Subject: Heavyweight combat robot with a crushing claw

Hello,

We fit out live robot-combat shows, and one arena wants its own heavyweight: a radio-controlled machine that catches an opponent, bites into it from above and pushes it about. We need one machine a year.

It fights in the 100 kg class, so it must weigh no more than 100 kg ready to fight. It has to fit our lift and gate: 1.25 m long and 1.0 m wide at most, with everything that sticks out.

Opponents weigh up to 100 kg. The claw must open at least 500 mm at its tip, close from wide open within 8 s and press with at least 12 kN at the tip anywhere in its travel. It must keep its hold when its drive stops, and survive blows that force it open. The robot must push a held opponent across a flat steel floor; it needn't lift it clear. The front must get under machines that stand 5 mm off the floor. An opponent may end up lying on the front deck, so allow 1,000 N there.

We want at least 3.5 m/s on the floor, and a full three-minute fight with the drive and the claw both at rated load. The arena works with 24 V machines. Our charger gives 25 A at 29 V, and the batteries should be full again within 45 minutes without opening the hull. Our transmitter is a 40 MHz set with six channels.

The marshals have three rules. All power can be cut by hand from outside, well away from the claw, with the armour on. A light shows whenever the machine is live. If the radio signal is lost, everything stops.

How you build it, and who makes the pieces, is up to you.

Regards,
Show engineering

**Design reasoning**

**What the fight asks for**

Three load cases size the machine: the bite, a blow that forces the claw open, and 1,000 N on the deck. For landings I take 5 g. Pushing a 100 kg opponent, steel on steel at a friction of 0.5, takes 490 N.

**1. A long claw, pivoted at the rear**

The pivot stands 744 mm from the tooth tip and the claw swings 45°, so the tip opens 2 × 744 × sin 22.5° = 570 mm. A claw half as long would need half the torque, but would open only 285 mm.

**2. Oil, not a screw, drives the claw**

An electric screw would take every blow in its nut. A cylinder can let oil past a valve instead.

- The bore is 80 mm. At 160 bar it pushes 5,027 mm² × 16 N/mm² = 80 kN.
- The rod pin is 150 mm from the pivot. The effective lever is 130 mm wide open and 143 mm shut, so the tip gets 80 × 130 / 744 = 14 kN open and 15.5 kN shut.
- A 63 mm bore would give 50 kN and only 8.7 kN at the tip when open.
- The pump gives 5 l/min, so the rod moves 17 mm/s and closing takes 6.9 s. A larger pump would be faster, but the pump motor already draws 95 A.
- A twin counterbalance valve holds the claw with the pump stopped. It opens at 200 bar, only 5% below the cylinder's 210, and in a fast blow the 4.8 mm hose between them adds its pressure drop. That peak is still to be worked out; if it passes 210 bar, the valve must move onto the cylinder.
- Left running against its relief valve, the pump would put 1.33 kW into the oil. In 180 s that is 240 kJ, or some 130 K in 1.1 litres before the metal takes its share. So a pressure switch in the pump's block trips at 150 bar. Half a second later, at full pressure, the switch board is to stop the pump until the next command, and the bite keeps its 14 kN. The board's program isn't in the model yet.

**3. One narrow spine carries the bite**

At 200 bar with the claw wide open, cylinder and tooth together load the pivot with about 112 kN, or 56 kN a side. Bearings in the side walls would stand some 290 mm outside the bushes. Two cheeks beside the claw cut that lever to 26 mm. The 35 mm pin then bends under 56 kN × 26 mm = 1.46 kN m, about 350 MPa, under half the 750 MPa at which hardened 42CrMo4 yields.

The cheeks are 3 mm wear steel. They run forward to an 80 × 3 mm keel tube. Two bulkheads and a 5 mm thrust web tie them where they spread. A 5 mm tongue under the ridges of nose and deck takes the bite into the keel, so the thin skins don't.

The claw is a welded box: two 4 mm plates, two 3 mm rolled strips and a 20 mm tooth. It also carries two lamps and two side tubes.

**4. Two wheels and a sliding nose**

Two more wheels would add 4.4 kg in tyres and rims alone, and the class limit leaves no room for that. So the robot stands on two 280 mm kart tyres and its nose tip. The tip is wear steel, with a lip of 1.1 mm.

Each side has a 750 W motor at 3,200 rpm, geared 11.4 to 1:

- Speed: 281 rpm × π × 0.28 m = 4.1 m/s.
- Rated torque: 2.24 N m × 11.4 × 0.94 = 24 N m a wheel; three times that at the peak.
- The push needs 490 N × 0.14 m / 2 = 34 N m a wheel, so it is short-time work.
- Tyre grip at a friction of 0.7 is about 630 N.

One chain stage from a 10-tooth pinion would need 114 teeth, a 346 mm sprocket beside a 280 mm tyre. Two stages, 10:30 and 15:57, keep the largest at 173 mm.

The hubs turn on a fixed 25 mm axle. In a 5 g landing each wheel takes 2.25 kN, 125 mm outside its collar: 281 N m, or 183 MPa. The countershafts run in self-aligning bearings, because their welded supports will stray a little.

**5. Thin armour, backed where it counts**

Walls and deck are 1.5 mm steel; the rear cowl is 2 mm aluminium. Two ribs carry the deck from the cheeks to the walls. With 1,000 N at the worst place on the rear rib, between cheek and wall, it sees about 345 MPa against a yield of 355, if the deck sheet does no more than keep it from tipping.

**6. Oil whichever way up**

The 1.3 litre tank is filled to 1.1, of which the rod takes π/4 × 40² × 115 = 0.145. The suction pipe ends in the tank's middle, which stays covered in any attitude. A roll-over breather vents it.

**7. Power, and the marshals' rules**

Two 13.2 V, 12.5 Ah LiFePO4 batteries in series give the 24 V. Drives and pump draw 2 × 40 + 95 = 175 A, so the pack lasts 4.3 minutes.

From a 300 A fuse the lead passes a removable link at the tail, then the main contactor and a fused block. Pulling the link cuts everything. That includes the charging socket, which would stay live on the battery's side of the link and so is fed from behind it. The batteries charge with the link in and the radio switch off, which keeps both contactors open. A charger left plugged in could feed the machine with the link out, so its plug comes out first. Link, lamp, radio switch and charging socket sit on the frame behind two windows, so the cowl comes off without a lead. A switch board, once programmed, drops both contactors and both valve coils when the signal is lost.

The pressure hoses, and the leads between the front bays and the tail, enter the spine through rubber grommets. The lead to the claw's lamps has slack under the pivot.

**Making it, one a year**

Nothing here justifies a special die, so the shapes suit laser, brake and lathe.

- Cheeks, claw plates, strips, tongue: 450 HB wear steel, laser-cut, bent or rolled as needed, and welded.
- Jaw plate, bulkheads, bars, frames: S355, laser-cut, with bends where needed. The keel is tube, sawn and slotted.
- Deck and ribs: S355. Side armour, nose and prongs: S235. All laser-cut, folded where needed and welded.
- Cowl and floor trays: 5052 aluminium, laser-cut and bent. The tread-plate wings are punched and embossed.
- Bosses, collars, posts: S355, turned. Pivot and pin bosses are welded on mandrels; the axle collars are reamed in line afterwards.
- Pins: 42CrMo4, turned, hardened and ground. Countershafts: C45, seats ground in line.
- Hubs and bearing housings: 6061, turned. Motor plates: 6061, laser-cut and bored in one set-up.
- Bought: cylinder, power pack, pressure switch, valves, hoses, motors, chains, sprockets, kart wheels, bearings, batteries, controllers, contactors, link and receiver.

**Assembly and service**

1. Weld the spine, claw, nose, front shell, cowl and tank separately.
2. Slide the cylinder between the cheeks and pin its base.
3. Fit axle, hubs, countershafts, motors, chains and wheels, then the floor trays.
4. Fit power pack, batteries and electrics with the link out.
5. Fit tank, hoses, guard straps, front shell and nose.
6. Hang the claw, pin the rod and fill the tank. Put the link in to bleed the oil, then take it out again.
7. Fit cowl and wings, and last the link.

Slots in the motor plate tension the first chain; an eccentric slipper tensions the second. A wheel comes off with the trays in place, but only after the wings, the cowl, the nose, the front shell and its guard strap. The claw must stand wide open, or come off first, to let the shell out. Only oil holds it open, so before anyone reaches beneath, the charger must be unplugged, the link out and the claw locked with the steel prop from the tool kit.

The model has only the prop's holes so far. The prop is a 30 × 8 mm arm welded to a 22 mm bar. The bar slides in from the right, above the wing, through an eye in both cheeks. A 12 mm pin with a spring clip, 297 mm from the bar, joins the arm to both claw plates. The claw weighs 13 kg, at most 0.4 m ahead of the pivot, and the prop's lever is 114 mm: 13 × 9.81 × 0.4 / 0.114 = 450 N. That bends the pin, 25 mm outside the claw plate, to under 70 MPa.

**Check against the brief**

- Mass, 100 kg: to be tested. I estimate 99.1 kg ready to fight, still without the wedge and thicker cylinder pins, so it must be weighed with them.
- Size, 1.25 × 1.0 m: met, about 1,115 mm long and 870 mm over the prongs.
- Opening, 500 mm: met, 570 mm.
- Closing, 8 s: met, 6.9 s at full pump flow.
- Bite, 12 kN: met by calculation, 14 kN at the weakest position, before seal friction.
- Strength under bite and blows: missed by the cylinder's pins, otherwise to be tested. I estimate 530 MPa in the cheeks at full bite, so 660 at 200 bar, and welding softens wear steel. If the load spreads evenly over the cylinder's 99 mm eyes, 200 bar bends the hollow 30 mm pins with 50 kN × 36 mm = 1.8 kN m, about 770 MPa, which is past yield. Before release the pins must grow thicker, and the cheeks' welds be worked out.
- Hold with the drive stopped: to be tested for leakage.
- Pushing 100 kg: to be tested; it rests on the assumed friction, and on how long the motors stand 1.4 times their rated torque, which their maker must tell.
- Getting under 5 mm: missed over most of the front. Only the point gets under, 5 mm wide at its lip; the nose's flanks stand upright. The nose must become a wedge with its edge less than 5 mm off the floor over its whole width; its shape and weight have to be worked out, as only 0.9 kg is left.
- Deck, 1,000 N: to be tested; the margin is thin. A rear rib of 3 mm instead of 2 would bring it to 230 MPa.
- Speed, 3.5 m/s: met, 4.1 m/s.
- Three minutes: to be tested. The charge lasts 4.3 minutes at rated load. The oil has no cooler, but the pressure switch is to cut each bite's flow over the relief valve to half a second: 1.33 kW × 0.5 s = 0.67 kJ. A bite every 5 s makes 36 in the fight, or 24 kJ and 13 K. The heat that pump and valves add while the claw moves has to be tested.
- Charging, 45 minutes: to be tested. 12.5 Ah at 25 A is 30 minutes, plus the taper at the end. The batteries' maker must confirm that they take 25 A.
- 24 V and the 40 MHz, six-channel radio: met.
- Power cut: met. The link's handle is reached through the tail window, over 0.9 m behind the tooth. With the charger unplugged, pulling the link cuts everything, the charging socket too.
- Live light: met, it burns whenever the link is in.
- Signal loss: to be tested before the first fight.

These trade-offs stay open until the buyer has answered: the bow walls will dent in a hard ram. The nose lifts above an estimated 2.5 m/s², so the controllers must ramp. And nothing on the robot is made to right it; if it must get up again, a device for that has to be added.

The wedge and the thicker cylinder pins are still missing from the model that follows, and hold up its release.

design.py (build123d, millimetres) builds the pieces and their assembly, and ends with product, the parts list, where each made piece names the folder of its shop programs. Its other words: bodies: what moves as one, the first standing still; joins: how the copies of a body hold; joints: a tree, each at 0 in the pose drawn; loops: pins that close a linkage; couples: gears, screws, belts and cables; rolls: how it runs on the floor; cables: drawn only; order: each copy with the way it comes from, and how far; show: about six seconds of the product at work; along: threaded on before the wire is fixed; carries: the load of its use; yearly: how many are made in a year; spec: the ratings, loads, sizes and flows of such a product; drives: what moves each axis; tools: tool points with their payload. Part 1 of 4:

FILE: design.py
"""Heavyweight combat robot: a hydraulic crushing claw over a faceted two-wheeled hull.

The nose tip is at x = 0 and the tail at +x. A half-width w is measured from the middle, to either side.
Sizes are given with the belly level. STANCE then tips the whole robot forward, onto its tyres and its nose tip.
"""

import functools
import math

from build123d import *


LEFT, RIGHT = -1, 1
SIDES = (LEFT, RIGHT)
CLEAR = {3: 3.4, 4: 4.5, 5: 5.5, 6: 6.6, 8: 9, 10: 11, 12: 13.5}  # ISO 273 clearance holes
PITCH = {3: 0.5, 4: 0.7, 5: 0.8, 6: 1, 8: 1.25, 10: 1.5, 12: 1.75}  # ISO 261 coarse threads
CLINCH_HOLE = 8.7  # for an M6 self-clinching nut
LEAD_IN = 0.5  # chamfer on bores and shaft ends
WELD_GAP, SEAT_PLAY = 0.1, 0.3  # at a seam; of a welded spigot in its hole

# Hull in plan (x, w), and its heights
BELLY, CLEARANCE = 20, 25  # z of the underside; its height over the floor at the axle
NOSE_BASE, HIP, WALL_END, COWL_CREASE, TAIL = (158, 115), (596, 350), (862, 350), (1022, 278), (1108, 222)
SKIN, COWL_T, SKIN_R = 1.5, 2, 2  # steel armour, aluminium cowl
HIP_R = 40  # the side wall is rolled round the hip
WALL_TOP = 250
WALL_KNEE = (530, 245)  # x, z where the wall's top levels off
DECK_FRONT_Z, DECK_SLOPE, DECK_CAMBER, DECK_END = 112, 22.3, 3, 483
LAP = 32  # side armour under the cowl
COWL_EAVE, COWL_PITCH, TAIL_TOP = 322, 21, 176
COWL_MOUTH = [(2, WALL_TOP), (10, 292), (-12, COWL_EAVE)]  # front edge: along the wall, z
SHOULDER_FRONT = [(872, 135), (818, 325)]  # x, w
ROOF_W, ROOF_FRONT = 135, 945
RELIEF = 6  # where two bends meet
COWL_VENT = (965, 175, 44, 14)  # x, w, length, width
SCREW_Z = 34  # the row of screws along the lower edge
BOW_SCREW, SIDE_SCREW, COWL_SCREWS = 306, 795, (50, 130)  # along the bow wall; x; along the cowl
LAP_SCREWS = [(17, 60), (17, 156)]  # along the cowl, z
TAIL_SCREW_W = 150
DECK_SCREW = (180, 84)  # x, w
RIBS, RIB_T, RIB_END = {"front": 335, "rear": 430}, 2, 14  # under the deck: x on the cheeks' edge; depth at the ends

# Nose
NOSE_T, NOSE_R = 2, 8
NOSE_APEX, NOSE_CUT = 2, 32  # x where its inner faces would meet, and where the sheet gives way to the solid tip
TIP_T, TIP_BLUNT, TIP_BEVEL = 20, 5, (8, 10)  # its edges are ground off toward the nose's: so wide and so deep at the heel
BAND_W, BAND_T, BAND_TOP = 38, 3, (104, 116)
BAND_SCREWS = [(24, 42), (24, 82)]  # along the wall, z

# Prongs
PRONG_T, PRONG_R, PRONG_LAP = 3, 6, 10
BOW_PRONG = (83, 175, 62)  # from and to along the wall, reach
SIDE_PRONG = (598, 758, 668, 88)  # from x, to x, x of the tip, reach
BOW_STRUT = (20, 46, 68)  # width, reach at its top, z of its foot
SIDE_STRUT = (34, 50, 185)

# Wings of five-bar tread plate, corners as (x, w). The right one runs on flat from the deck; the left one arches over the tank.
WING_T, WING_R, WING_CORNER = 2, 3, 6
WING_FRONT = {LEFT: [(458, 38), (458, 250)], RIGHT: [(458, 44), (458, 250)]}
WING_FOLD = [(485, 44), (485, 262)]
WING_KNEE, WING_HIP_W = (566, 290, 321), 78  # x, w, z at the outer edge; w at the inner
WING_WAIST = {LEFT: (625, 92), RIGHT: (605, 92)}  # inner edge beside the cheek
WING_FLARE = (590, 284)  # outer edge of the right wing
WING_PEAK, WING_PEAK_W = [(682, 312), (816, 110)], (315, 110)  # where the left and the right wing meet the cowl's slope
WING_REAR = ((848, 324), (912, 110))
WING_FRONT_SCREWS = [(470, 60), (470, 234)]
WING_REAR_SCREWS = [(837, 305), (886, 150)]
TREAD_CELL, TREAD_BARS, TREAD_PITCH, TREAD_ANGLE = 48, 5, 8, 45
TREAD_L, TREAD_SHORT, TREAD_W, TREAD_H = 44, 12, 2.2, 1.2
TREAD_MARGIN = (7, 11, 12)  # kept free at edges, bends and screws

# Claw, in the side view (x, z). An edge is its start, its heading and legs of (straight, radius, turn).
PIVOT = (855, 405)
CLAW_RANGE = (-10, 35)  # shut and wide open
CLAW_BACK = ((100, 339), 82, [(8, 370, 32), (8, 288, 32.5), (8, 500, 69), (10, 0, 0)])
CLAW_THROAT = ((141, 331), 53, [(80, 281, 50.5), (8, 430, 42), (90, 400, 8), (6, 0, 0)])
CLAW_HEEL = (906, 412)
CLAW_W = (110, 335, 11)  # x, z and the half-width there
CLAW_SPREAD = (0.075, 0.058)  # the plates part along x and along z
CLAW_T, STRIP_T, STRIP_INSET = 4, 3, 2  # gauges
CLAW_HOLES = [(297, 548, 78), (412, 577, 82), (541, 569, 100), (693, 510, 100)]  # x, z, diameter
SLANT_PLAY = 0.8  # round the tube and the bosses, which pass the plates at a slant
CLAW_PINHOLES = [(624, 574, 13), (654, 585, 7)]  # the first takes the pin of the service prop
BACK_HOLES = [(365, 46), (440, 52), (522, 58), (612, 64), (708, 68), (808, 70)]  # along the strip, diameter
THROAT_HOLES = [(357, 52), (470, 66), (610, 74), (735, 74)]
LEVER, LEVER_ANGLE, TAIL_R = 150, 21, 42  # rod pin from the pivot, aft of plumb
TOOTH = [(108, 312), (114, 286), (127, 246), (129, 246), (138, 286)]
TOOTH_TIP, TOOTH_T, TOOTH_EDGE, TOOTH_BEVEL = (128, 246), 20, 1.5, 10
EYE = (218, 493)
EYE_STEPS = [(64, 4), (55, 10), (49, 17), (44, 24), (39, 32)]  # diameter, height
EYE_THREAD, EYE_BEZEL = 16, (34, 6)  # M16 x 1
TUBE_D, TUBE_WALL, TUBE_L, TUBE_FLAT, TUBE_SWEEP = 35, 1.5, 285, 12, 13
TUBE_ROOT = (307, 551)
TUBE_SWELL, TUBE_W = TUBE_FLAT + 1.2 * TUBE_D, 0.35  # where it is round again; where it begins
TUBE_WEB = (5, 335, 362)  # behind the tubes: thickness, x in the claw's hole, x of its back

# Spine
CHEEK_T, CHEEK_R = 3, 8  # gauge
CHEEK_W = 81  # inner face at the pivot
KEEL_D, KEEL_WALL, KEEL_END = 80, 3, 434
CHEEK_FOLDS = (440, 612)  # x between which the cheeks spread from the keel
CHEEK_TOP = [(260, 80), (440, 192), (530, 264), (612, 338), (690, 398), (778, 455), (865, 448), (921, 412), (985, 300)]
CHEEK_CHIN = (60, 300, 400)  # z of the edge along the keel; x where it leaves the keel, and meets the floor
BULKHEAD_T, BULKHEAD_HOLE, UPPER_BULKHEAD_X = 3, 56, 614  # they tie the cheeks along the folds
BULKHEAD_WINDOW = (112, 41, 254, 16)  # for the cylinder and the leads: width, from and to z, corner
THRUST_T, THRUST_PLAY = 5, 1.5  # the web ahead of the cylinder's base
LOOM_HOLE = (558, 88, 68)  # hoses and leads cross the spine
CHEEK_HOLES = [LOOM_HOLE, (690, 68, 56), (782, 125, 112), (895, 88, 90), (850, 238, 44), (952, 155, 44)]  # none between the cylinder's base and the pivot
PIN_ACCESS = 46  # the rod pin goes in through the cheeks
HOSE_HOLES = [(480, 133, 38), (706, 288, 38)]  # in the right cheek
GROMMET = 2  # wall and lips
CHEEK_EYE = (738, 380, 24)  # for the bar of the service prop, which locks the open claw
ARCH_FROM, ARCH_TO, ARCH_R, ARCH_T, ARCH_FLAT = (345, 118), (686, 360), 100, 2, 6  # the crown of the spine's back
WEB_X, WEB_T, WEB_Z, WEB_HOLES = 984, 3, (142, 296), [(-40, 212, 60), (42, 178, 50)]  # holes: y, z, diameter
JAW_X, JAW_T, JAW_R, JAW_EAR = 163, 4, 5, 34
JAW_TAB = (66, 100, 30)  # from w, to w, length
JAW_HOLE = (76, 58, 48)  # w, z, diameter
TONGUE_T, TONGUE_TIP, TONGUE_HEEL, TONGUE_END, TONGUE_PLAY = 5, 40, 140, 302, 0.3  # the anvil under nose and deck
TONGUE_HOLES, TONGUE_SLOT = [(205, 68, 44), (268, 68, 44), (270, 131, 24)], TONGUE_T + 2 * WELD_GAP
TRAY_T, TRAY_R, TRAY_RIM, TRAY_FRONT = 2.5, 3, 28, 205
FLOOR = BELLY + TRAY_T
BAR_T = 6  # floor bars
BARS = {"front": (225, 20, 85, (75,)), "middle": (572, 20, 324, (110, 314)), "rear": (800, 20, 330, (110, 318)), "tail": (950, 20, 88, (60,))}  # x, width, w, w of the screws
WHEEL_WELL, WELL_TAPER = (600, 780, 146, 335), 45  # wide enough to draw the wheel off its hub
SKID_D, SKID_T, SKID_EDGE, SKID_SINK, SKID_BORE, LARGE_WASHER = 50, 9, 3, 5.5, 8, (18, 6.4, 1.6)  # it grounds when the nose has risen 5 degrees
FRAME_T, FRAME_FOOT, FRAME_LIFT, FRAME_PLAY = 2, 24, 8, 0.5  # the frames in the front bays; their edges clear the tray and the bow wall
BATTERY_FRAME_TOP, BATTERY_FRAME_FEET, BATTERY_FRAME_HOLES = 115, [(56, 88), (168, 200)], [(100, 74, 52), (175, 74, 52)]  # z; w
CRADLE_X, CRADLE_TOP, CRADLE_FOOT, CRADLE_SCREW = -66, 97, 40, 28  # from the manifold; over the tray; to either side
CRADLE_HOLE, YOKE, YOKE_SCREW = (90, 60, 26), (136, 75, 122, 30), (59, 85)  # for the motor's lead; width, from and to z, bevel
KEEL_Z = FLOOR + BAR_T + KEEL_D / 2

# Guard straps over the tyres, (w, z) from the cheek outward
STRAP_X, STRAP_B, STRAP_T, STRAP_R, STRAP_TAB = 650, 40, 4, 5, 36
STRAP_PAD = (44, 22, 6)  # tapped, and welded to the cheek
CHEEK_FACE = CHEEK_W + CHEEK_T
STRAP_W, STRAP_LEG = CHEEK_FACE + STRAP_PAD[2], HIP[1] - SKIN - TRAY_T
STRAP_PATH = {LEFT: [(STRAP_W, 338), (306, 338), (STRAP_LEG, 245)], RIGHT: [(STRAP_W, 297), (302, 288), (STRAP_LEG, 245)]}
STRAP_SCREW, STRAP_EYE = 640, 0.5  # x; an empty hole, so far along the top run

# Aerial, on the right cheek
AERIAL_D, AERIAL_AT, AERIAL_RISE = 4, (808, 426), 33
AERIAL = [(115, 480, -47), (20, 0, 0)]  # straight, radius, turn
AERIAL_BASE = (20, 24, 14)  # diameter, height, height of the whip
AERIAL_THREAD, BASE_STUD = 12, 10  # the whip's thread; the M6 studs of its base and of the breather
BREATHER_AT, BREATHER_TURN = (749, 405), 190

# Their bosses and the pivot tube are bored to size first, and welded on close-fitting mandrels: the pins' play allows for that.
PIVOT_D, PIVOT_PLAY, PIVOT_FLOAT = 35, 0.2, 0.3  # the bushes close in by 0.04 when pressed; the pin stands proud, so the keepers clamp it
PIVOT_KEY = (5, 10, 3, 2.3)  # DIN 6885, in each boss, so that the pin can't turn
PIVOT_TUBE_D, PIVOT_TUBE_W = 50, 75.5
BUSH_D, BUSH_L, BUSH_PRESS, BUSH_FLANGE = 41, 35, 0.05, (50, 5)
PIVOT_BOSS = (60, 8, 50)  # collar diameter and height, spigot
PIVOT_W = CHEEK_FACE + PIVOT_BOSS[1] + PIVOT_FLOAT
KEEPER_D, KEEPER_T, KEEPER_THREAD = 52, 4, (12, 24)
PIN_D, PIN_BORE, PIN_PLAY, PIN_W = 30, 16, 0.25, 77
PIN_BOSS_D, PIN_BOSS_W = 48, (50, 72)
GROOVE_W = PIN_BOSS_W[1] + 0.5
CIRCLIP = (28.6, 1.6, 1.5)  # DIN 471 30 x 1.5: groove diameter, groove width, ring

# Cylinder 80/40 x 115: 80 kN at 160 bar, 15.5 kN at the tooth when shut
RAM_BASE = (530, 178)
RAM_BORE, RAM_ROD, RAM_STROKE, RAM_CLOSED, RAM_TUBE = 80, 40, 115, 299.5, 92
RAM_BARREL, RAM_CHAMBER, RAM_PISTON = (30, 252), (42, 204), 45
PISTON_STEP = (72, 14)  # diameter and length at each end of the piston: the ports stay open at the stops
RAM_EYE, RAM_EYE_W = 52, 99  # each has a bronze bush, drawn as one with it
RAM_PORTS = [(52, -1), (192, 1)]  # along the barrel; below or above
OIL_BAR, HOLD_BAR, OIL_FLOW, OIL_WAY = 160, 200, 5, 7  # relief at the pump, and at the cylinder; litres a minute; bore of the ports
PRESSURE_HOSE, TANK_HOSE, VENT_HOSE = (11, 4.8), (16, 10), (6, 4)  # outside, bore
FERRULE, NIPPLE_WALL, BARB = 3, 1.5, 0.5  # on the diameter: a ferrule over its hose, a nipple's bore under the hose's, a barb over it
PORT_D, PORT_PITCH, PORT_DEPTH = 16.7, 1.337, 10  # G 3/8
HOSE_END, HOSE_ELBOW = 36, (11, 40)  # length; height and reach

# Pump unit, parallel to the left bow wall
PUMP_ALONG, PUMP_INSET, PUMP_AXIS = 270, 72, 62
PUMP_MOTOR, PUMP_CAN, MANIFOLD, GEAR_PUMP = (100, 165), 96, (55, 100, 135), (54, 60)
PUMP_SCREW_Y = 30  # M10
VALVE, VALVE_Z, VALVE_HOLES, COIL = (46, 48, 70), 100, (31, 40.5), (44, 58)  # NG6, ISO 4401-03
CORE_THREAD, TIE_BOLT, GEAR_PUMP_SCREW = (19, 1, 8), 36, 19  # a coil's core tube; offsets from the pump's axis
PRESSURE_SWITCH, SWITCH_THREAD = (24, 30, 48), (10, 1, 9)  # hexagon, its length, whole length; M10 x 1
CHECK_VALVE, CHECK_AT, CHECK_HOLES = (64, 38, 31), (570, 220), [(-5, -11), (-5, 11)]
CARTRIDGE = (19, 12, 24, 6)  # the valve's two relief cartridges: hexagon, its length, whole length, over the middle

# Tank over the left tyre: 1.3 litres, 1.1 up to the filler, of which the rod takes 0.15
TANK_D, TANK_WALL, TANK_L, TANK_TILT, TANK_FRONT = 100, 2, 200, 10, (728, 332)
CAP_T, CAP_SPIGOT, CAP_EDGE, CAP_PORT = 8, 4, 5, 18
VENT_AT, VENT_THREAD, VENT_L, FILLER_AT = (-22, -26), (10, 1, 7), 20, (12, -26)  # high in the front cap, above the oil
PICK_UP, PICK_UP_WAY = (10, 1, 148), (12, 32, 44)  # pipe: diameter, wall, length; in the tee: bore round it, to where, its seat's end
CLIP_AT, CLIP_B, CLIP_T, CLIP_EAR = (42, 176), 25, 3, 59  # the front clip stands back from the cap, to clear the wing
TEE_RUN, TEE_BRANCH, TEE_PROUD = 62, (26, 48), 2.5  # it stands level, and seals in its thread

# Wheels: treaded kart tyres 11 x 5.00-5
TYRE_D, TYRE_B, TYRE_WALL, TRACK_W = 280, 150, 7, 225
TYRE_GROOVES, TYRE_BLOCKS, TYRE_TREAD = (-42, -14, 14, 42), 30, (5, 4)  # groove width and depth
RIM_D, RIM_LIP, RIM_B, RIM_WEB, RIM_HOLE, RIM_PCD = 127, 146, 134, 6, 40, 67
RING_BORE, RING_PLAY, RING_NOSE = 36, 0.1, 5  # the ring that centres a rim on its hub; its bore clears the bearing's inner ring
AXLE = (690, BELLY - CLEARANCE + TYRE_D / 2)
AXLE_D, AXLE_PLAY, AXLE_THREAD = 25, 0.03, (10, 24)
HUB_BEARING = (25, 33.6, 52, 15)  # 6205: bore, inner ring, outside, width
HUB_W, HUB_BORE, HUB_WAIST, HUB_SPIGOT, HUB_D = (100, 190), 46, 56, 62, 88
HUB_PRESS, JOURNAL_PRESS = 0.02, 0.01  # N7 and m5
HUB_FLANGES, HUB_PILOT, SPROCKET_PCD = (10, 19), 2, 75
AXLE_W = HUB_W[1] - HUB_PILOT  # outer face of the outer bearing
AXLE_END, AXLE_WASHER = AXLE_W - 0.5, (30, 10.5, 2.5)  # short of it, so that the washer clamps the inner rings
COLLAR = (34, 10, 42, 6, 32)  # spigot diameter, its length inside the cheek, collar diameter and height, nose
SPACER_D, SPACER_BORE = 32, 26

CHAIN_PITCH, CHAIN_ROLLER, CHAIN_INSIDE, CHAIN_WIDE, CHAIN_HIGH = 9.525, 6.35, 5.72, 10.7, 8.26
TOOTH_B = 5.3
WHEEL_TEETH, COUNTER_TEETH, IDLER_TEETH, PINION_TEETH = 57, 15, 30, 10
WHEEL_LINKS, MOTOR_LINKS, CHAIN_SLACK = 82, 42, 0.4  # the wheel chain's centres are so much short
SLIPPER, SLIPPER_AT = (42, 32, 10), 104  # it takes up that slack: diameter, length, throw; along the upper run
WHEEL_CHAIN_W, MOTOR_CHAIN_W = 108, 147
COUNTER_ANGLE, MOTOR_ANGLE = 12.5, -93  # from the axle; from the countershaft
SPROCKET_HUB, PINION_HUB = (34, 22), (20, 20)  # diameter, length with the teeth
SHAFT_D, SHAFT_W, SHAFT_FLOAT = 15, (97, 154), 0.4
KEY, MOTOR_KEY = (5, 40, 3, 2.3), (3, 16, 1.8, 1.4)  # DIN 6885: width, length, depth in the shaft and in the hub
SHAFT_BEARING = (12, 18.4, 32, 10)  # 1201, self-aligning by 2.5 degrees
HOUSING_D, HOUSING_T, HOUSING_PCD, HOUSING_SPIGOT, BEARING_LIP = 58, 12, 45, (30, 3), 25
POST_D, POST_L, POST_SPIGOT, POST_THREAD = 14, 75, 10, 21
POST_SOCKET = (14.1, 3)  # in the motor plate, which holds its posts while they are welded
PLATE_W, PLATE_T, PLATE_CORNER = CHEEK_FACE + POST_L - POST_SOCKET[1], 10, 10
PLATE = [(824, 26), (968, 30), (950, 240), (848, 212), (842, 130)]
PLATE_POSTS = [(838, 38), (955, 45), (936, 223)]
PLATE_HOLES = [(868, 200, 18), (918, 207, 12), (932, 160, 26), (862, 148, 18)]
MOTOR_D, MOTOR_L, MOTOR_SHAFT, MOTOR_SPIGOT, MOTOR_SCREW, MOTOR_SLIDE = 108, 138, 10, 30, 40, 6
MOTOR_WATTS, MOTOR_RPM, CHAIN_YIELD = 750, 3200, 0.94

# Electrics
BATTERY, CUBE_FUSE = (83, 140, 108), (22, 22, 12)  # 13.2 V 12.5 Ah; the main fuse sits on the plus pole
BATTERIES = [(412, 122), (412 + BATTERY[0], 170)]
BELT_Y, BELT_B, BELT_T, BELT_FOOT, BELT_PLAY, BELT_TAB = 146, 30, 2, 27, 0.2, (22, 20)  # tabs fold down over the batteries' ends
PAD_T, PAD_SQUEEZE = 4, 1
ON_FLOOR = {  # x, y, turn, half the spacing of two M5 screws
    "Speed controller": [(1040, -150, 90, 40), (1040, 150, -90, 40)],
    "Main contactor": [(866, 42, 0, 28)],
    "Contactor": [(445, -92, -28, 22)],
    "Lead fuse": [(905, -22, 0, 20)],
    "Charge fuse": [(905, -56, 0, 20)],
    "Distribution block": [(1050, 0, 90, 40)],
}
UNIT_SIZES = {
    "Speed controller": (104, 74, 36), "Main contactor": (80, 58, 66), "Contactor": (64, 44, 58),
    "Lead fuse": (64, 24, 22), "Charge fuse": (64, 24, 22), "Distribution block": (110, 52, 28),
}
BOARD, BOARD_AT, BOARD_EDGE, STANDOFF = (100, 76, 1.6), (-40, 212), 4.5, 10  # at y, z on the web
RECEIVER, RECEIVER_AT, RECEIVER_EAR, EAR_T = (46, 32, 16), (42, 246), 28, 3
BOARD_PLUGS = {  # where the wires enter the board's terminals: up, toward the left
    "contactor": (-50, -19.5), "pump relay": (-50, -6.5), "close": (-50, 6.5), "open": (-50, 19.5),
    "supply": (50, -16), "eyes": (50, 0), "receiver": (-18, -38),
}

# Link, radio switch, power lamp and charging socket: on the frame, sunk behind two windows of the cowl's tail
BRACKET_X, BRACKET_Z, BRACKET_T, BRACKET_HOLE = 932, 112, 2, (1010, 110, 50)  # opening: x, length, width
PANEL_X, PANEL_Y, PANEL_Z, PANEL_TOP = 1086, (-96, -8), 138, 158
PANEL_HOLES = {"Radio switch": (-82, 6), "Power lamp": (-56, 12), "Charging socket": (-26, 20)}  # y, thread
LINK, LINK_AT, LINK_HOLES, LINK_POLE, LINK_DEEP = (79.5, 55, 25.4), (930, 46), (12, 40.6), 12.5, 26  # SB175: leads at its end, screws through its flat
LINK_HANDLE, LINK_GRIP = (40, 76, 10), (30, 60)  # length, width, thickness; the opening for three fingers
TAIL_WINDOWS = [(LINK_AT[1], 126, 84, 66), (sum(PANEL_Y) / 2, PANEL_Z, 84, 34)]  # y, z, width, height

ON_BASE, UNDER_BASE = (Align.CENTER, Align.CENTER, Align.MIN), (Align.CENTER, Align.CENTER, Align.MAX)


# ---------------------------------------------------------------- places and planes


def unit(angle):
    return Vector(math.cos(math.radians(angle)), math.sin(math.radians(angle)))


def through(a, b, c, toward=(0, 0, 1)):
    normal = (b - a).cross(c - a).normalized()
    return Plane(a, x_dir=b - a, z_dir=normal if normal.dot(Vector(toward)) > 0 else -normal)


def onto(plane, x, y):
    """The point of a sloping plane above (x, y)."""
    return plane.intersect(Axis((x, y, 0), (0, 0, 1)))


def crease(p, q, y):
    """The point at y of the line in which two planes meet."""
    return Plane.XZ.offset(-y).intersect(p.intersect(q))


def wall(a, b, side, inset=0.0):
    """The upright plane from a to b in plan, facing outward."""
    along = Vector(b[0] - a[0], side * (b[1] - a[1])).normalized()
    return Plane((a[0], side * a[1], 0), x_dir=along, z_dir=Vector(-along.Y, along.X) * side).offset(-inset)


def on_wall(plane, along, z, out=0.0):
    return plane.origin + plane.x_dir * along + plane.z_dir * out + Vector(0, 0, z)


def under(plane, roof, along):
    """The point of a wall's top edge beneath a sloping plane."""
    foot = on_wall(plane, along, 0)
    return onto(roof, foot.X, foot.Y)


def facing(at, way, x_dir=None):
    return Plane(at, x_dir=x_dir, z_dir=way).location


def across(x, z, w, side):
    """A place at half-width w whose z points outward."""
    return facing((x, side * w, z), (0, side, 0), (1, 0, 0))


def deck_plane(side):
    rise, fall = math.tan(math.radians(DECK_SLOPE)), math.tan(math.radians(DECK_CAMBER))
    return Plane((NOSE_BASE[0], 0, DECK_FRONT_Z), z_dir=(-rise, side * fall, 1))


def shoulder_plane(side):
    cowl, pitch = wall(WALL_END, COWL_CREASE, side), unit(COWL_PITCH)
    return Plane(on_wall(cowl, 0, COWL_EAVE), x_dir=cowl.x_dir, z_dir=cowl.z_dir * pitch.Y + Vector(0, 0, pitch.X))


def back_plane():
    foot, head = Vector(TAIL[0], 0, TAIL_TOP), Vector(COWL_CREASE[0], 0, COWL_EAVE)
    return through(foot, head, foot + Vector(0, 1, 0))


def claw_plane(side):
    """The outer face of a claw plate."""
    x, z, w = CLAW_W
    return Plane((x, side * w, z), x_dir=(1, side * CLAW_SPREAD[0], 0), z_dir=(-CLAW_SPREAD[0], side, -CLAW_SPREAD[1]))


def beside(plane, x, z):
    """The point of a nearly upright plane at (x, z) of the side view."""
    return plane.intersect(Axis((x, 0, z), (0, 1, 0)))


def cheek_w(x):
    share = min(max((x - CHEEK_FOLDS[0]) / (CHEEK_FOLDS[1] - CHEEK_FOLDS[0]), 0), 1)
    return KEEL_D / 2 + share * (CHEEK_W - KEEL_D / 2)


def cheek_plane(x, side):
    """The inner face of a cheek near x, facing outward."""
    return wall((x, cheek_w(x)), (x + 1, cheek_w(x + 1)), side)


def on_cheek(x, z, side, depth=CHEEK_T):
    """A place on a cheek's outer face, or at another depth in it."""
    plane = cheek_plane(x, side).offset(depth)
    return facing(beside(plane, x, z), plane.z_dir, plane.x_dir)


def below(place, depth):
    return place * Pos(0, 0, -depth)


def behind(place, depth):
    """The same place on the far face, looking the other way."""
    return below(place, depth) * Rot(180, 0, 0)


RAKE = math.degrees(math.asin(TYRE_D / 2 / math.hypot(AXLE[0], AXLE[1] - BELLY)) - math.atan2(AXLE[1] - BELLY, AXLE[0]))
STANCE = Rot(0, -RAKE, 0) * Pos(0, 0, -BELLY)
ROD_PIN = (PIVOT[0] + LEVER * unit(LEVER_ANGLE).Y, PIVOT[1] - LEVER * unit(LEVER_ANGLE).X)


def hull_screws(side):
    """Screw places on the outer faces of the armour, by row."""
    bow, flank = wall(NOSE_BASE, HIP, side), wall(HIP, WALL_END, side)
    cowl, tail = wall(WALL_END, COWL_CREASE, side, -COWL_T), Plane((TAIL[0] + COWL_T, 0, 0), z_dir=(1, 0, 0))
    deck, shoulder = deck_plane(side), shoulder_plane(side).offset(COWL_T)
    at = lambda plane, spots: [facing(on_wall(plane, *s), plane.z_dir, plane.x_dir) for s in spots]
    over = lambda plane, spots: [facing(onto(plane, x, side * w), plane.z_dir) for x, w in spots]
    return {
        "band": at(bow, BAND_SCREWS),
        "wall": at(bow, [(BOW_SCREW, SCREW_Z)]) + at(flank, [(SIDE_SCREW - HIP[0], SCREW_Z)]),
        "strap": at(flank, [(STRAP_SCREW - HIP[0], SCREW_Z)]),
        "lap": at(cowl, LAP_SCREWS),
        "cowl": at(cowl, [(s, SCREW_Z) for s in COWL_SCREWS]),
        "tail": [facing(tail.origin + Vector(0, side * TAIL_SCREW_W, SCREW_Z), tail.z_dir)],
        "deck": over(deck, [DECK_SCREW]),
        "wing front": over(deck, WING_FRONT_SCREWS),
        "wing rear": over(shoulder, WING_REAR_SCREWS),
    }


HULL_SCREWS = {side: hull_screws(side) for side in SIDES}


def both(row):
    return HULL_SCREWS[LEFT][row] + HULL_SCREWS[RIGHT][row]


# ---------------------------------------------------------------- sheet metal


def normal_of(points):
    return sum((a.cross(b) for a, b in zip(points, points[1:] + points[:1])), Vector()).normalized()


def rims(points):
    return list(zip(points, points[1:] + points[:1]))


def polygon(points):
    return Face(Wire.make_polygon(points))


def hinged(facets, toward):
    """The facets, all wound about the side that the metal is on, and their bends: (facet, earlier facet, end, end)."""
    wound, bends = [facets[0] if normal_of(facets[0]).dot(Vector(toward)) > 0 else facets[0][::-1]], []
    for k, points in enumerate(facets[1:], 1):
        j, a, b = next((j, a, b) for j, other in enumerate(wound) for a, b in rims(other) if a in points and b in points)
        wound.append(points if (b, a) in rims(points) else points[::-1])
        bends.append((k, j, a, b))
    return wound, bends


def folded(facets, thick, radii, toward, corner=0):
    """Bent sheet. Each facet is a flat outline on one face of the sheet and shares an edge, the bend, with an earlier one."""
    wound, bends = hinged(facets, toward)
    radii = radii if isinstance(radii, list) else [radii] * len(bends)
    flats, normals = [list(points) for points in wound], [normal_of(points) for points in wound]
    with BuildPart() as sheet:
        for (k, j, a, b), radius in zip(bends, radii):
            axis = (b - a).normalized()
            into = {j: normals[j].cross(axis), k: axis.cross(normals[k])}
            angle, outside = normals[j].get_angle(normals[k]), into[k].dot(normals[j]) > 0
            reach = radius + thick if outside else radius
            setback, ends = reach * math.tan(math.radians(angle / 2)), []
            for end, other, way in ((a, b, axis), (b, a, -axis)):
                edges = {i: next(p + q - end * 2 for p, q in rims(wound[i]) if end in (p, q) and other not in (p, q)) for i in into}
                ends.append(end + way * max(setback * edges[i].dot(way) / edges[i].dot(into[i]) for i in into))
                for i in into:
                    flats[i][wound[i].index(end)] = ends[-1] + into[i] * setback
            p, q = (end + into[j] * setback for end in ends)
            centre = p + normals[j] * (reach if outside else -reach)
            revolve(polygon([p, q, q + normals[j] * thick, p + normals[j] * thick]), Axis(centre, normals[j].cross(normals[k])), angle)
        for points, drawn, normal in zip(flats, wound, normals):
            face = polygon(points)
            outward = [b for a, b, c in zip(drawn[-1:] + drawn, drawn, drawn[1:] + drawn) if (b - a).normalized().cross((c - b).normalized()).dot(normal) > 0.2]
            free = [v for v in face.vertices() if corner and Vector(v) in outward]
            extrude(face.fillet_2d(corner, free) if free else face, amount=thick, dir=normal)
    return sheet.part


def strip_facets(path, across_from, across_to):
    """The facets of a flat bar that is bent along a path."""
    return [[p + across_from, q + across_from, q + across_to, p + across_to] for p, q in zip(path, path[1:])]


def rolled(faces, thick, cutters):
    """Rolled sheet with square edges: its outer faces, trimmed, and thickened along their normals."""
    return [Solid.thicken(part, thick) for face in faces for part in face.cut(*cutters).faces()]


def half_space(plane):
    return plane.location * Solid.make_box(4000, 4000, 500, Plane((-2000, -2000, 0)))


def edge_of(start, heading, legs, inset=0.0):
    """Straights and arcs in the side view; turns go clockwise, and inset shifts the line to the right of its heading."""
    flat = lambda v: Vector(v.X, 0, v.Y)
    at, edges = Vector(start) + unit(heading - 90) * inset, []
    for straight, radius, turn in legs:
        edges.append(Edge.make_line(flat(at), flat(at := at + unit(heading) * straight)))
        if turn:
            radius = math.copysign(radius, turn) - inset
            centre = at + unit(heading - 90) * radius
            arc = [centre + unit(heading + 90 - turn * share) * radius for share in (0, 0.5, 1)]
            edges.append(Edge.make_three_point_arc(*map(flat, arc)))
            at, heading = arc[-1], heading - turn
    return edges


def mirrored(part):
    with BuildPart() as other:
        add(mirror(part, Plane.XZ, mode=Mode.PRIVATE))
    return other.part


# ---------------------------------------------------------------- claw


def make_claw_plate(side):
    face = claw_plane(side)
    middle = face.offset(-CLAW_T / 2)
    flat = lambda p: Vector(tuple(face.to_local_coords(beside(middle, p.X, p.Z)))[:2])
    spot = lambda x, z: flat(Vector(x, 0, z))
    back, throat = edge_of(*CLAW_BACK), edge_of(*CLAW_THROAT)
    with BuildPart() as plate:
        with BuildSketch(face) as outline:
            with BuildLine():
                for edge in back + throat:
                    if edge.geom_type == GeomType.LINE:
                        Line(flat(edge @ 0), flat(edge @ 1))
                    else:
                        ThreePointArc(flat(edge @ 0), flat(edge @ 0.5), flat(edge @ 1))
                Line(flat(back[0] @ 0), flat(throat[0] @ 0))
                tail = [spot(*tuple(Vector(ROD_PIN) + unit(angle) * TAIL_R)[:2]) for angle in (15, -60, -135)]
                Polyline(flat(back[-1] @ 1), spot(*CLAW_HEEL), tail[0])
                ThreePointArc(*tail)
                Line(tail[-1], flat(throat[-1] @ 1))
            make_face()
            for x, z, d in CLAW_HOLES + CLAW_PINHOLES + [(*PIVOT, PIVOT_TUBE_D + SLANT_PLAY), (*ROD_PIN, PIN_BOSS_D + SLANT_PLAY)]:
                with Locations(spot(x, z)):
                    Circle(d / 2, mode=Mode.SUBTRACT)
        extrude(amount=-CLAW_T)
        with Locations(eye_place(side)):
            Hole(EYE_THREAD / 2, CLAW_T)
    return plate.part


def eye_place(side):
    return facing(beside(claw_plane(side), *EYE), claw_plane(side).z_dir)


def claw_strip(edge, inside, holes):
    """A rolled strip between the claw plates; inside is 1 if the claw lies to the right of the edge."""
    line = edge_of(*edge, inset=inside * STRIP_INSET)
    path = Wire(line)
    cutters = [half_space(claw_plane(side).offset(-CLAW_T - WELD_GAP)) for side in SIDES]
    for along, d in holes:
        at, way = path.position_at(along / path.length), path.tangent_at(along / path.length)
        cutters.append(Solid.make_cylinder(d / 2, 30, Plane(at, z_dir=way.cross(Vector(0, 1, 0))).offset(-15)))
    faces = [Face.extrude(e.moved(Pos(0, -CHEEK_W, 0)), (0, 2 * CHEEK_W, 0)) for e in line]
    faces = [f if f.normal_at().dot(Vector(0, inside, 0).cross(e % 0.5)) > 0 else -f for f, e in zip(faces, line)]
    with BuildPart() as strip:
        add(rolled(faces, STRIP_T, cutters))
    return strip.part


def make_outer_strip():
    return claw_strip(CLAW_BACK, 1, BACK_HOLES)


def make_inner_strip():
    return claw_strip(CLAW_THROAT, -1, THROAT_HOLES)


def tooth_blank():
    root = [(x, z - WELD_GAP) for x, z in (CLAW_THROAT[0], CLAW_BACK[0])]
    with BuildPart() as blank:
        with BuildSketch(Plane.XZ):
            Polygon(*root, *TOOTH, align=None)
        extrude(amount=TOOTH_T / 2, both=True)
    return blank.part


def make_tooth():
    run = TOOTH_T / math.tan(math.radians(TOOTH_BEVEL))
    with BuildPart() as tooth:
        add(tooth_blank())
        for side in SIDES:  # ground to a point
            foot = Vector(0, side * TOOTH_EDGE / 2, TOOTH_TIP[1])
            flank = through(foot, foot + Vector(1, 0, 0), foot + Vector(0, side * TOOTH_T, run), (0, side, 0))
            split(bisect_by=flank, keep=Keep.BOTTOM)
    return tooth.part


def tube_place(side):
    sweep = unit(TUBE_SWEEP)
    return facing((TUBE_ROOT[0], side * TUBE_W, TUBE_ROOT[1]), (sweep.Y, side * sweep.X, 0), (sweep.X, -side * sweep.Y, 0))


def make_tube_web():
    """It lies behind both tubes and ties them to the claw plates, so that their flat ends aren't bent."""
    thick, neck, back = TUBE_WEB
    low = TUBE_ROOT[1] - thick / 2
    flank = [(tube_place(RIGHT) * Pos(deep + WELD_GAP, 0, along)).position for deep, along in ((TUBE_WALL, 0), (TUBE_WALL, TUBE_FLAT), (TUBE_D / 2, TUBE_SWELL))]
    inner = [beside(claw_plane(RIGHT).offset(-CLAW_T - WELD_GAP), x, low) for x in (neck, back)]
    ear = flank[1] + (flank[2] - flank[1]) * 0.9
    half = [(p.X, p.Y) for p in (flank[1], ear, Vector(neck, ear.Y), *inner)]
    with BuildPart() as web:
        with BuildSketch(Plane.XY.offset(low)):
            Polygon((flank[0].X, 0), *((x, -w) for x, w in half), *half[::-1], align=None)
        extrude(amount=thick)
    return web.part


def make_side_tube():
    """Along z from its flattened end, which is thin in x."""
    girth = math.pi * (TUBE_D - TUBE_WALL)
    section = lambda z, deep, grow: Plane.XY.offset(z) * SlotOverall((girth - math.pi * deep) / 2 + deep + grow + 0.02, deep + grow, rotation=90, mode=Mode.PRIVATE).face()
    shut, full = TUBE_WALL + 0.02, TUBE_D - TUBE_WALL
    skins = {grow: [section(z, deep, grow) for z, deep in ((0, shut), (TUBE_FLAT, shut), (TUBE_SWELL, full), (TUBE_L, full))] for grow in (TUBE_WALL, -TUBE_WALL)}
    with BuildPart() as tube:
        loft(skins[TUBE_WALL], ruled=True)
        loft(skins[-TUBE_WALL][1:], ruled=True, mode=Mode.SUBTRACT)
    return tube.part


def make_eye_boot():
    with BuildPart() as boot:
        for d, high in EYE_STEPS:
            Cylinder(d / 2, high, align=ON_BASE)
        chamfer([e for e in boot.edges().filter_by(GeomType.CIRCLE) if (round(2 * e.radius), round(e.arc_center.Z)) in EYE_STEPS], 2)
        Hole((EYE_THREAD + 0.5) / 2)
    return boot.part


# ---------------------------------------------------------------- hull


NOSE_L = NOSE_BASE[0] - NOSE_APEX
NOSE_RAMP, NOSE_FLARE = (math.degrees(math.atan2(rise, NOSE_L)) for rise in (DECK_FRONT_Z - BELLY, NOSE_BASE[1]))
TIP_HEEL = NOSE_CUT - NOSE_T * unit(NOSE_FLARE).Y - WELD_GAP


def nose_line(x, angle, out=0.0):
    """How far the nose has risen or spread at x: on its inner face."""
    return ((x - NOSE_APEX) * unit(angle).Y + out) / unit(angle).X


def make_nose():
    tip, ridge = Vector(NOSE_APEX, 0, BELLY), Vector(NOSE_BASE[0], 0, DECK_FRONT_Z)
    cut = lambda p: tip + (p - tip) * ((NOSE_CUT - NOSE_APEX) / NOSE_L)
    eaves = {side: onto(deck_plane(side), NOSE_BASE[0], side * NOSE_BASE[1]) for side in SIDES}
    feet = {side: Vector(NOSE_BASE[0], side * NOSE_BASE[1], BELLY) for side in SIDES}
    tops = [[cut(ridge), ridge, eaves[side], cut(eaves[side])] for side in SIDES]
    flanks = [[cut(eaves[side]), eaves[side], feet[side], cut(feet[side])] for side in SIDES]
    with BuildPart() as nose:
        add(folded(tops + flanks, NOSE_T, [NOSE_T, NOSE_R, NOSE_R], (0, 0, 1)))
    return nose.part


def tip_blank():
    heel = nose_line(TIP_HEEL, NOSE_FLARE, NOSE_T)
    with BuildPart() as blank:
        with BuildSketch(Plane.XY.offset(BELLY)):
            Polygon((0, TIP_BLUNT / 2), (0, -TIP_BLUNT / 2), (TIP_HEEL, -heel), (TIP_HEEL, heel), align=None)
        extrude(amount=TIP_T)
    return blank.part


def tip_faces():
    """The ramp and the two bevels."""
    ridge = lambda x, y, down=0: Vector(x, y, BELLY + nose_line(x, NOSE_RAMP, NOSE_T) - down)
    heel, (wide, deep) = nose_line(TIP_HEEL, NOSE_FLARE, NOSE_T), TIP_BEVEL
    bevels = [through(ridge(0, side * TIP_BLUNT / 2), ridge(TIP_HEEL, side * (heel - wide)), ridge(TIP_HEEL, side * heel, deep)) for side in SIDES]
    return [through(ridge(0, 0), ridge(TIP_HEEL, 0), ridge(0, heel)), *bevels]


def make_nose_tip():
    """It slides on the floor. Its ramp and its flanks run on into the nose without a step."""
    with BuildPart() as tip:
        add(tip_blank())
        for face in tip_faces():
            split(bisect_by=face, keep=Keep.BOTTOM)
    return tip.part


def make_nose_floor():
    spots = [(x, nose_line(x, NOSE_FLARE, -WELD_GAP)) for x in (TIP_HEEL + WELD_GAP, NOSE_BASE[0] - NOSE_T)]
    with BuildPart() as floor:
        with BuildSketch(Plane.XY.offset(BELLY)):
            Polygon(*((x, -w) for x, w in spots), *spots[::-1], align=None)
        extrude(amount=NOSE_T)
    return floor.part


def make_nose_band():
    """x along the wall, y upward; the same piece, turned over, serves the right side."""
    with BuildPart() as band:
        with BuildSketch():
            Polygon((0, BELLY), (BAND_W, BELLY), (BAND_W, BAND_TOP[1]), (0, BAND_TOP[0]), align=None)
            with Locations(*BAND_SCREWS):
                Circle(CLEAR[6] / 2, mode=Mode.SUBTRACT)
        extrude(amount=BAND_T / 2, both=True)
    return band.part


def make_deck():
    halves = []
    for side in SIDES:
        top, bow = deck_plane(side), wall(NOSE_BASE, HIP, side)
        rear = (DECK_END - NOSE_BASE[0]) / bow.x_dir.X
        halves.append([onto(top, NOSE_BASE[0], 0), onto(top, DECK_END, 0), under(bow, top, rear), under(bow, top, 0)])
    with BuildPart() as deck:
        add(folded(halves, SKIN, SKIN_R, (0, 0, -1)))
        with Locations(*both("deck")):
            Hole(CLEAR[6] / 2, 2 * SKIN)
        with Locations(*both("wing front")):
            Hole(CLINCH_HOLE / 2, 2 * SKIN)
    return deck.part


def rib_plane(name):
    """Square to the cheeks' front edge, looking forward."""
    start, end = (Vector(x, 0, z) for x, z in CHEEK_TOP[:2])
    return Plane(start + (end - start) * ((RIBS[name] - start.X) / (end.X - start.X)), x_dir=(0, -1, 0), z_dir=start - end)


def make_deck_rib(name):
    """It stands on the cheeks and reaches from wall to wall: it carries an opponent that lies on the deck, and backs the bow."""
    plane, ceiling = rib_plane(name), deck_plane(RIGHT).offset(-SKIN - WELD_GAP)
    ridge = plane.to_local_coords(crease(plane, ceiling, 0))
    bow = wall(NOSE_BASE, HIP, RIGHT, SKIN + 0.45 * RIB_T).intersect(plane)  # the wall meets it at a slant
    ends = [plane.to_local_coords(ceiling.offset(-down).intersect(bow)) for down in (0, RIB_END)]
    half = [*((-end.X, end.Y) for end in ends), (KEEL_D / 2 + 3 * CHEEK_T, 0)]
    with BuildPart() as rib:
        with BuildSketch(plane):
            Polygon((0, ridge.Y), *((-w, up) for w, up in half), *half[::-1], align=None)
        extrude(amount=RIB_T)
    return rib.part


@functools.cache
def make_left_armour():
    bow, flank, cowl = wall(NOSE_BASE, HIP, LEFT), wall(HIP, WALL_END, LEFT), wall(WALL_END, COWL_CREASE, LEFT)
    ceiling, screws = deck_plane(LEFT).offset(-SKIN), HULL_SCREWS[LEFT]
    along = lambda x: (x - NOSE_BASE[0]) / bow.x_dir.X
    hip = [on_wall(flank, 0, z) for z in (BELLY, WALL_TOP)]
    end = [on_wall(cowl, 0, z) for z in (BELLY, WALL_TOP)]
    front = [on_wall(bow, 0, BELLY), *hip, on_wall(bow, along(WALL_KNEE[0]), WALL_KNEE[1]), under(bow, ceiling, along(DECK_END + 2)), under(bow, ceiling, 0)]
    lap = [*end, on_wall(cowl, LAP, WALL_TOP), on_wall(cowl, LAP, BELLY)]
    with BuildPart() as armour:
        add(folded([front, [*hip, *end[::-1]], lap], SKIN, [HIP_R, SKIN_R], (0, 1, 0)))
        with Locations(*screws["band"], *screws["wall"], *screws["strap"]):
            Hole(CLEAR[6] / 2, 2 * SKIN)
        with Locations(*screws["lap"]):
            Hole(CLINCH_HOLE / 2, COWL_T + 2 * SKIN)
    return armour.part


def make_right_armour():
    return mirrored(make_left_armour())


def bow_prong_frame(side):
    """The front prong lies on the deck's edge: its place, the length of its base and its tip."""
    bow, top = wall(NOSE_BASE, HIP, side), deck_plane(side).offset(PRONG_T / 2)
    start, end = (under(bow.offset(-PRONG_LAP), top, s) for s in BOW_PRONG[:2])
    frame = Plane(start, x_dir=end - start, z_dir=top.z_dir * side)
    tip = frame.to_local_coords(under(bow.offset(BOW_PRONG[2]), top, sum(BOW_PRONG[:2]) / 2))
    return frame.location, (end - start).length, (tip.X, tip.Y)


def pointed_plate(base, tip):
    with BuildPart() as plate:
        with BuildSketch() as outline:
            Polygon((0, 0), (base, 0), tip, align=None)
            fillet(outline.vertices().sort_by(Axis.Y)[-1], PRONG_R)
        extrude(amount=PRONG_T / 2, both=True)
    return plate.part


def make_bow_prong():
    return pointed_plate(*bow_prong_frame(RIGHT)[1:])


def make_side_prong():
    start, end, tip, reach = SIDE_PRONG
    return pointed_plate(end - start, (tip - start, reach))


def strut_frame(name, side):
    """A strut leans from the wall to the underside of its prong: its place and its outline."""
    if name == "bow":
        (width, reach, foot), plane, roof, along = BOW_STRUT, wall(NOSE_BASE, HIP, side), deck_plane(side), sum(BOW_PRONG[:2]) / 2
    else:
        (width, reach, foot), plane, roof, along = SIDE_STRUT, wall(HIP, WALL_END, side), Plane.XY.offset(WALL_TOP - PRONG_T), SIDE_PRONG[2] - HIP[0]
    feet = [on_wall(plane, along + way * width / 2, foot) for way in (-1, 1)]
    head = under(plane.offset(reach), roof, along)
    upper = through(*feet, head, (0, 0, 1))
    heads = [upper.intersect(roof).intersect(Plane(p, z_dir=plane.x_dir)) for p in feet]
    frame = Plane(feet[0], x_dir=plane.x_dir, z_dir=plane.x_dir.cross(head - feet[0]))
    return frame.shift_origin(feet[0]).location * Pos(0, 0, -PRONG_T / 2 * frame.z_dir.dot(upper.z_dir)), [tuple(frame.to_local_coords(p))[:2] for p in feet + heads[::-1]]


def make_strut(name):
    with BuildPart() as strut:
        with BuildSketch():
            Polygon(*strut_frame(name, RIGHT)[1], align=None)
        extrude(amount=PRONG_T / 2, both=True)
    return strut.part


@functools.cache
def make_left_cowl():
    cowl, top, screws = wall(WALL_END, COWL_CREASE, LEFT), shoulder_plane(LEFT), HULL_SCREWS[LEFT]
    long = math.dist(WALL_END, COWL_CREASE)
    apex, ridge, tail = on_wall(cowl, long, COWL_EAVE), crease(top, back_plane(), -ROOF_W), Vector(TAIL[0], -TAIL[1], TAIL_TOP)
    near = lambda p: apex + (p - apex).normalized() * RELIEF
    mouth = [on_wall(cowl, COWL_MOUTH[0][0], BELLY), *(on_wall(cowl, *p) for p in COWL_MOUTH)]
    eave, upright = on_wall(cowl, long - RELIEF, COWL_EAVE), [on_wall(cowl, long, z) for z in (COWL_EAVE - RELIEF, BELLY)]
    quarter = [*upright, Vector(tail.X, tail.Y, BELLY), tail, near(tail)]
    shoulder = [mouth[-1], eave, near(ridge), ridge, *(onto(top, x, -w) for x, w in SHOULDER_FRONT)]
    with BuildPart() as side:
        add(folded([[*mouth, eave, *upright], quarter, shoulder], COWL_T, SKIN_R, (0, -1, 0)))
        with Locations(*screws["lap"], *screws["cowl"]):
            Hole(CLEAR[6] / 2, 2 * COWL_T)
        with Locations(*screws["wing rear"]):
            Hole(CLINCH_HOLE / 2, 2 * COWL_T)
        with BuildSketch(Plane(onto(top, COWL_VENT[0], -COWL_VENT[1]), x_dir=apex - ridge, z_dir=top.z_dir)):
            SlotOverall(*COWL_VENT[2:])
        extrude(amount=COWL_T, mode=Mode.SUBTRACT)
    return side.part


def make_right_cowl():
    return mirrored(make_left_cowl())

def make_cowl_back():
    pair = lambda p: [Vector(p.X, -p.Y, p.Z), p]
    foot, tail = pair(Vector(*TAIL, BELLY)), pair(Vector(*TAIL, TAIL_TOP))
    apex, ridge = pair(Vector(*COWL_CREASE, COWL_EAVE)), pair(crease(shoulder_plane(RIGHT), back_plane(), ROOF_W))
    brow = pair(onto(shoulder_plane(RIGHT), ROOF_FRONT, ROOF_W))
    slope = [*tail, apex[1], *ridge[::-1], apex[0]]
    with BuildPart() as back:
        add(folded([slope, [*foot, *tail[::-1]], [*ridge, *brow[::-1]]], COWL_T, SKIN_R, (1, 0, 1)))
        with Locations(*both("tail")):
            Hole(CLEAR[6] / 2, 2 * COWL_T)
        with BuildSketch(Plane.YZ.offset(TAIL[0])):
            for y, z, wide, high in TAIL_WINDOWS:
                with Locations((y, z)):
                    RectangleRounded(wide, high, 10)
        extrude(amount=COWL_T, mode=Mode.SUBTRACT)
    return back.part


def wing_facets(side):
    """The underside of a wing, from the part that lies on the deck to the part that lies on the cowl."""
    deck, cowl = deck_plane(side), shoulder_plane(side).offset(COWL_T)
    over = lambda plane, *spots: [onto(plane, x, side * w) for x, w in spots]
    front, rear = over(deck, *WING_FRONT[side]), over(cowl, *WING_REAR)
    if side == RIGHT:
        peak = [crease(deck, cowl, w) for w in WING_PEAK_W]
        return [[*front, *over(deck, WING_FLARE), *peak, *over(deck, WING_WAIST[side])], [*peak, *rear[::-1]]]
    fold, peak, knee = over(deck, *WING_FOLD), over(cowl, *WING_PEAK), Vector(WING_KNEE[0], -WING_KNEE[1], WING_KNEE[2])
    gentle = through(knee, *peak)
    hip = crease(through(*fold, knee), gentle, -WING_HIP_W)
    return [[knee, *peak, *over(gentle, WING_WAIST[side]), hip], [*fold, knee, hip], [*front, *fold[::-1]], [*peak, *rear[::-1]]]


def wing_screws(side):
    return HULL_SCREWS[side]["wing front"] + HULL_SCREWS[side]["wing rear"]


@functools.cache
def tread_bars(side):
    """Place and length of each bar, on the wing's underside. The cells alternate, and run on over the bends."""
    facets, bends = hinged(wing_facets(side), (0, 0, 1))
    normals = [normal_of(points) for points in facets]
    frames = [Plane(facets[0][0], x_dir=Vector(0, 1, 0).cross(normals[0]), z_dir=normals[0]).location * Rot(0, 0, TREAD_ANGLE)]
    for k, j, a, b in bends:
        frames.append(Pos(a) * Location((0, 0, 0), normals[j].cross(normals[k]), normals[j].get_angle(normals[k])) * Pos(-a) * frames[j])
    folds, bars, cells = [(a, b) for _, _, a, b in bends], [], range(-10, 11)
    for points, normal, frame in zip(facets, normals, map(Plane, frames)):
        local = lambda p: tuple(frame.to_local_coords(p))[:2]
        fences = []
        for p, q in rims(points):
            inward = normal.cross(q - p).normalized()
            fences.append((local(p + inward * TREAD_MARGIN[(p, q) in folds or (q, p) in folds]), local(frame.origin + inward)))
        screws = [local(s.position) for s in wing_screws(side) if abs(frame.to_local_coords(s.position).Z) < 0.1]
        for i, j, n in ((i, j, n) for i in cells for j in cells for n in range(TREAD_BARS)):
            way, off = (i + j) % 2, (n - (TREAD_BARS - 1) / 2) * TREAD_PITCH
            at = [i * TREAD_CELL + off * way, j * TREAD_CELL + off * (1 - way)]
            low, high = -TREAD_L / 2, TREAD_L / 2
            for p, inward in fences:
                room = (at[0] - p[0]) * inward[0] + (at[1] - p[1]) * inward[1]
                low, high = (max(low, -room / inward[way]), high) if inward[way] > 0 else (low, min(high, -room / inward[way]))
            for s in screws:
                if abs(s[1 - way] - at[1 - way]) < TREAD_MARGIN[2]:
                    ahead = s[way] - at[way]
                    low, high = (low, min(high, ahead - TREAD_MARGIN[2])) if ahead > 0 else (max(low, ahead + TREAD_MARGIN[2]), high)
            if high - low >= TREAD_SHORT:
                at[way] += (low + high) / 2
                bars.append((frame.location * Location(at, 90 * way), 2 * math.floor((high - low) / 2)))
    return bars


def wing_sheet(side):
    with BuildPart() as sheet:
        add(folded(wing_facets(side), WING_T, WING_R, (0, 0, 1), corner=WING_CORNER))
        with Locations(*wing_screws(side)):
            Hole(CLEAR[6] / 2, 2 * WING_T)
    return sheet.part


@functools.cache
def tread_bar(long):
    foot = lambda size: size + 2 * TREAD_H
    return Solid.make_wedge(foot(long), TREAD_H, foot(TREAD_W), TREAD_H, TREAD_H, TREAD_H + long, TREAD_H + TREAD_W, Plane((-foot(long) / 2, foot(TREAD_W) / 2, 0), x_dir=(1, 0, 0), z_dir=(0, -1, 0)))


def make_wing(side):
    with BuildPart() as wing:
        add(wing_sheet(side))
        add([place * Pos(0, 0, WING_T) * tread_bar(long) for place, long in tread_bars(side)], clean=False)
        add([place * tread_bar(long) for place, long in tread_bars(side)], clean=False, mode=Mode.SUBTRACT)
    return wing.part


def strap_tab_screws(side):
    w, z = STRAP_PATH[side][0]
    return [across(STRAP_X + way * STRAP_B / 4, z - STRAP_TAB + STRAP_B / 4, w + STRAP_T, side) for way in (-1, 1)]


def strap_eye(side):
    inner, outer = (Vector(STRAP_X, side * w, z) for w, z in STRAP_PATH[side][:2])
    return facing(inner + (outer - inner) * STRAP_EYE, (outer - inner).cross(Vector(-side, 0, 0)))


def make_guard_strap(side):
    (w, z), *outer = STRAP_PATH[side]
    path = [Vector(STRAP_X, side * w, z) for w, z in [(w, z - STRAP_TAB), (w, z), *outer, (outer[-1][0], FLOOR + TRAY_R)]]
    half = Vector(STRAP_B / 2, 0, 0)
    with BuildPart() as strap:
        add(folded(strip_facets(path, -half, half), STRAP_T, STRAP_R, (0, side, 0)))
        with Locations(*strap_tab_screws(side), strap_eye(side)):
            Hole(CLEAR[6] / 2, 2 * STRAP_T)
        with Locations(*HULL_SCREWS[side]["strap"]):
            Hole(CLINCH_HOLE / 2, 3 * STRAP_T)
    return strap.part


STRAP_PAD_TAPS = [Pos(way * STRAP_B / 4, 0, STRAP_PAD[2]) for way in (-1, 1)]


def make_strap_pad():
    with BuildPart() as pad:
        with BuildSketch():
            RectangleRounded(*STRAP_PAD[:2], 3)
        extrude(amount=STRAP_PAD[2])
        with Locations(*STRAP_PAD_TAPS):
            Hole(6 / 2)
    return pad.part


def make_aerial():
    with BuildPart() as whip:
        with BuildSketch():
            Circle(AERIAL_D / 2)
        sweep(path=Wire(edge_of((0, 0), 90, AERIAL)))
    return whip.part


# ---------------------------------------------------------------- layout of the drives


def pitch_radius(teeth):
    return CHAIN_PITCH / 2 / math.sin(math.pi / teeth)


def chain_centres(small, large, links):
    """The distance at which a chain of so many links closes."""
    centres = (links - (small + large) / 2) * CHAIN_PITCH / 2
    for _ in range(20):
        lean = math.asin((pitch_radius(large) - pitch_radius(small)) / centres)
        centres = (links - small * (0.5 - lean / math.pi) - large * (0.5 + lean / math.pi)) * CHAIN_PITCH / 2 / math.cos(lean)
    return centres


def chain_run(start, teeth, end, end_teeth, links):
    """The chain's pins in the side view, from a sprocket with a gap upward, and the angle of a gap of the other sprocket."""
    r1, r2, line = pitch_radius(teeth), pitch_radius(end_teeth), end - start
    way, lean = math.degrees(math.atan2(line.Y, line.X)), math.degrees(math.asin((r1 - r2) / line.length))
    top, bottom = way + 90 - lean, way - 90 + lean
    wrap = end_teeth * (0.5 - lean / 180)
    run = (links - wrap - teeth * (0.5 + lean / 180)) / 2
    step = line.length * unit(lean).X / run  # the slack is spread over the straight runs
    first, pins = (top - 90) * teeth / 360 % 1, []
    for s in (first + k for k in range(links)):
        if s < run:
            pins.append(start + unit(top) * r1 + unit(way - lean) * s * step)
        elif s < run + wrap:
            pins.append(end + unit(gap := top - (s - run) * 360 / end_teeth) * r2)
        elif s < 2 * run + wrap:
            pins.append(end + unit(bottom) * r2 - unit(way + lean) * (s - run - wrap) * step)
        else:
            pins.append(start + unit(bottom - (s - 2 * run - wrap) * 360 / teeth) * r1)
    return pins, gap


COUNTER = Vector(AXLE) + unit(COUNTER_ANGLE) * (chain_centres(COUNTER_TEETH, WHEEL_TEETH, WHEEL_LINKS) - CHAIN_SLACK)
MOTOR = COUNTER + unit(MOTOR_ANGLE) * chain_centres(PINION_TEETH, IDLER_TEETH, MOTOR_LINKS)
WHEEL_PINS, WHEEL_GAP = chain_run(COUNTER, COUNTER_TEETH, Vector(AXLE), WHEEL_TEETH, WHEEL_LINKS)
MOTOR_PINS, PINION_GAP = chain_run(COUNTER, IDLER_TEETH, MOTOR, PINION_TEETH, MOTOR_LINKS)
UPPER_RUN = COUNTER_ANGLE - math.degrees(math.asin((pitch_radius(WHEEL_TEETH) - pitch_radius(COUNTER_TEETH)) / (COUNTER - Vector(AXLE)).length))
SLIPPER_BOLT = Vector(AXLE) + unit(UPPER_RUN) * SLIPPER_AT + unit(UPPER_RUN + 90) * (pitch_radius(WHEEL_TEETH) + CHAIN_HIGH / 2 + SLIPPER[0] / 2 - SLIPPER[2])
RATIO = WHEEL_TEETH / COUNTER_TEETH * IDLER_TEETH / PINION_TEETH


def on_shaft(at, w, side, angle=0, way=1):
    """A place on a cross shaft; z points outward (way 1) or inward, and x at an angle in the side view."""
    at, turn = Vector(at), unit(angle)
    return facing((at.X, side * w, at.Y), (0, side * way, 0), (turn.X, 0, turn.Y))


def ring_of(place, pcd, count):
    return [place * Rot(0, 0, 360 * k / count) * Pos(pcd / 2, 0, 0) for k in range(count)]


def bar_place(name, z=FLOOR):
    return Pos(BARS[name][0] + BARS[name][1] / 2, 0, z)


def housing_place(side):
    return on_shaft(COUNTER, CHEEK_FACE, side, 90)


RAM_LINE = Vector(ROD_PIN) - Vector(RAM_BASE)
RAM = Pos(RAM_BASE[0], 0, RAM_BASE[1]) * Rot(0, -math.degrees(math.atan2(RAM_LINE.Y, RAM_LINE.X)), 0)
RAM_OUT = RAM_LINE.length - RAM_CLOSED
BOW = wall(NOSE_BASE, HIP, LEFT)
PUMP = facing(on_wall(BOW, PUMP_ALONG, FLOOR, -PUMP_INSET), (0, 0, 1), BOW.x_dir)
PUMP_TAPS, PUMP_THREAD = [behind(Pos(MANIFOLD[0] / 2, way * PUMP_SCREW_Y, 0), 0) for way in (-1, 1)], 16
PUMP_SCREWS = [behind(PUMP * tap, 0) for tap in PUMP_TAPS]
CHECK = on_cheek(*CHECK_AT, RIGHT) * Rot(0, 0, 180)  # x forward, y up
CHECK_SCREWS = [CHECK * Pos(*hole) for hole in CHECK_HOLES]
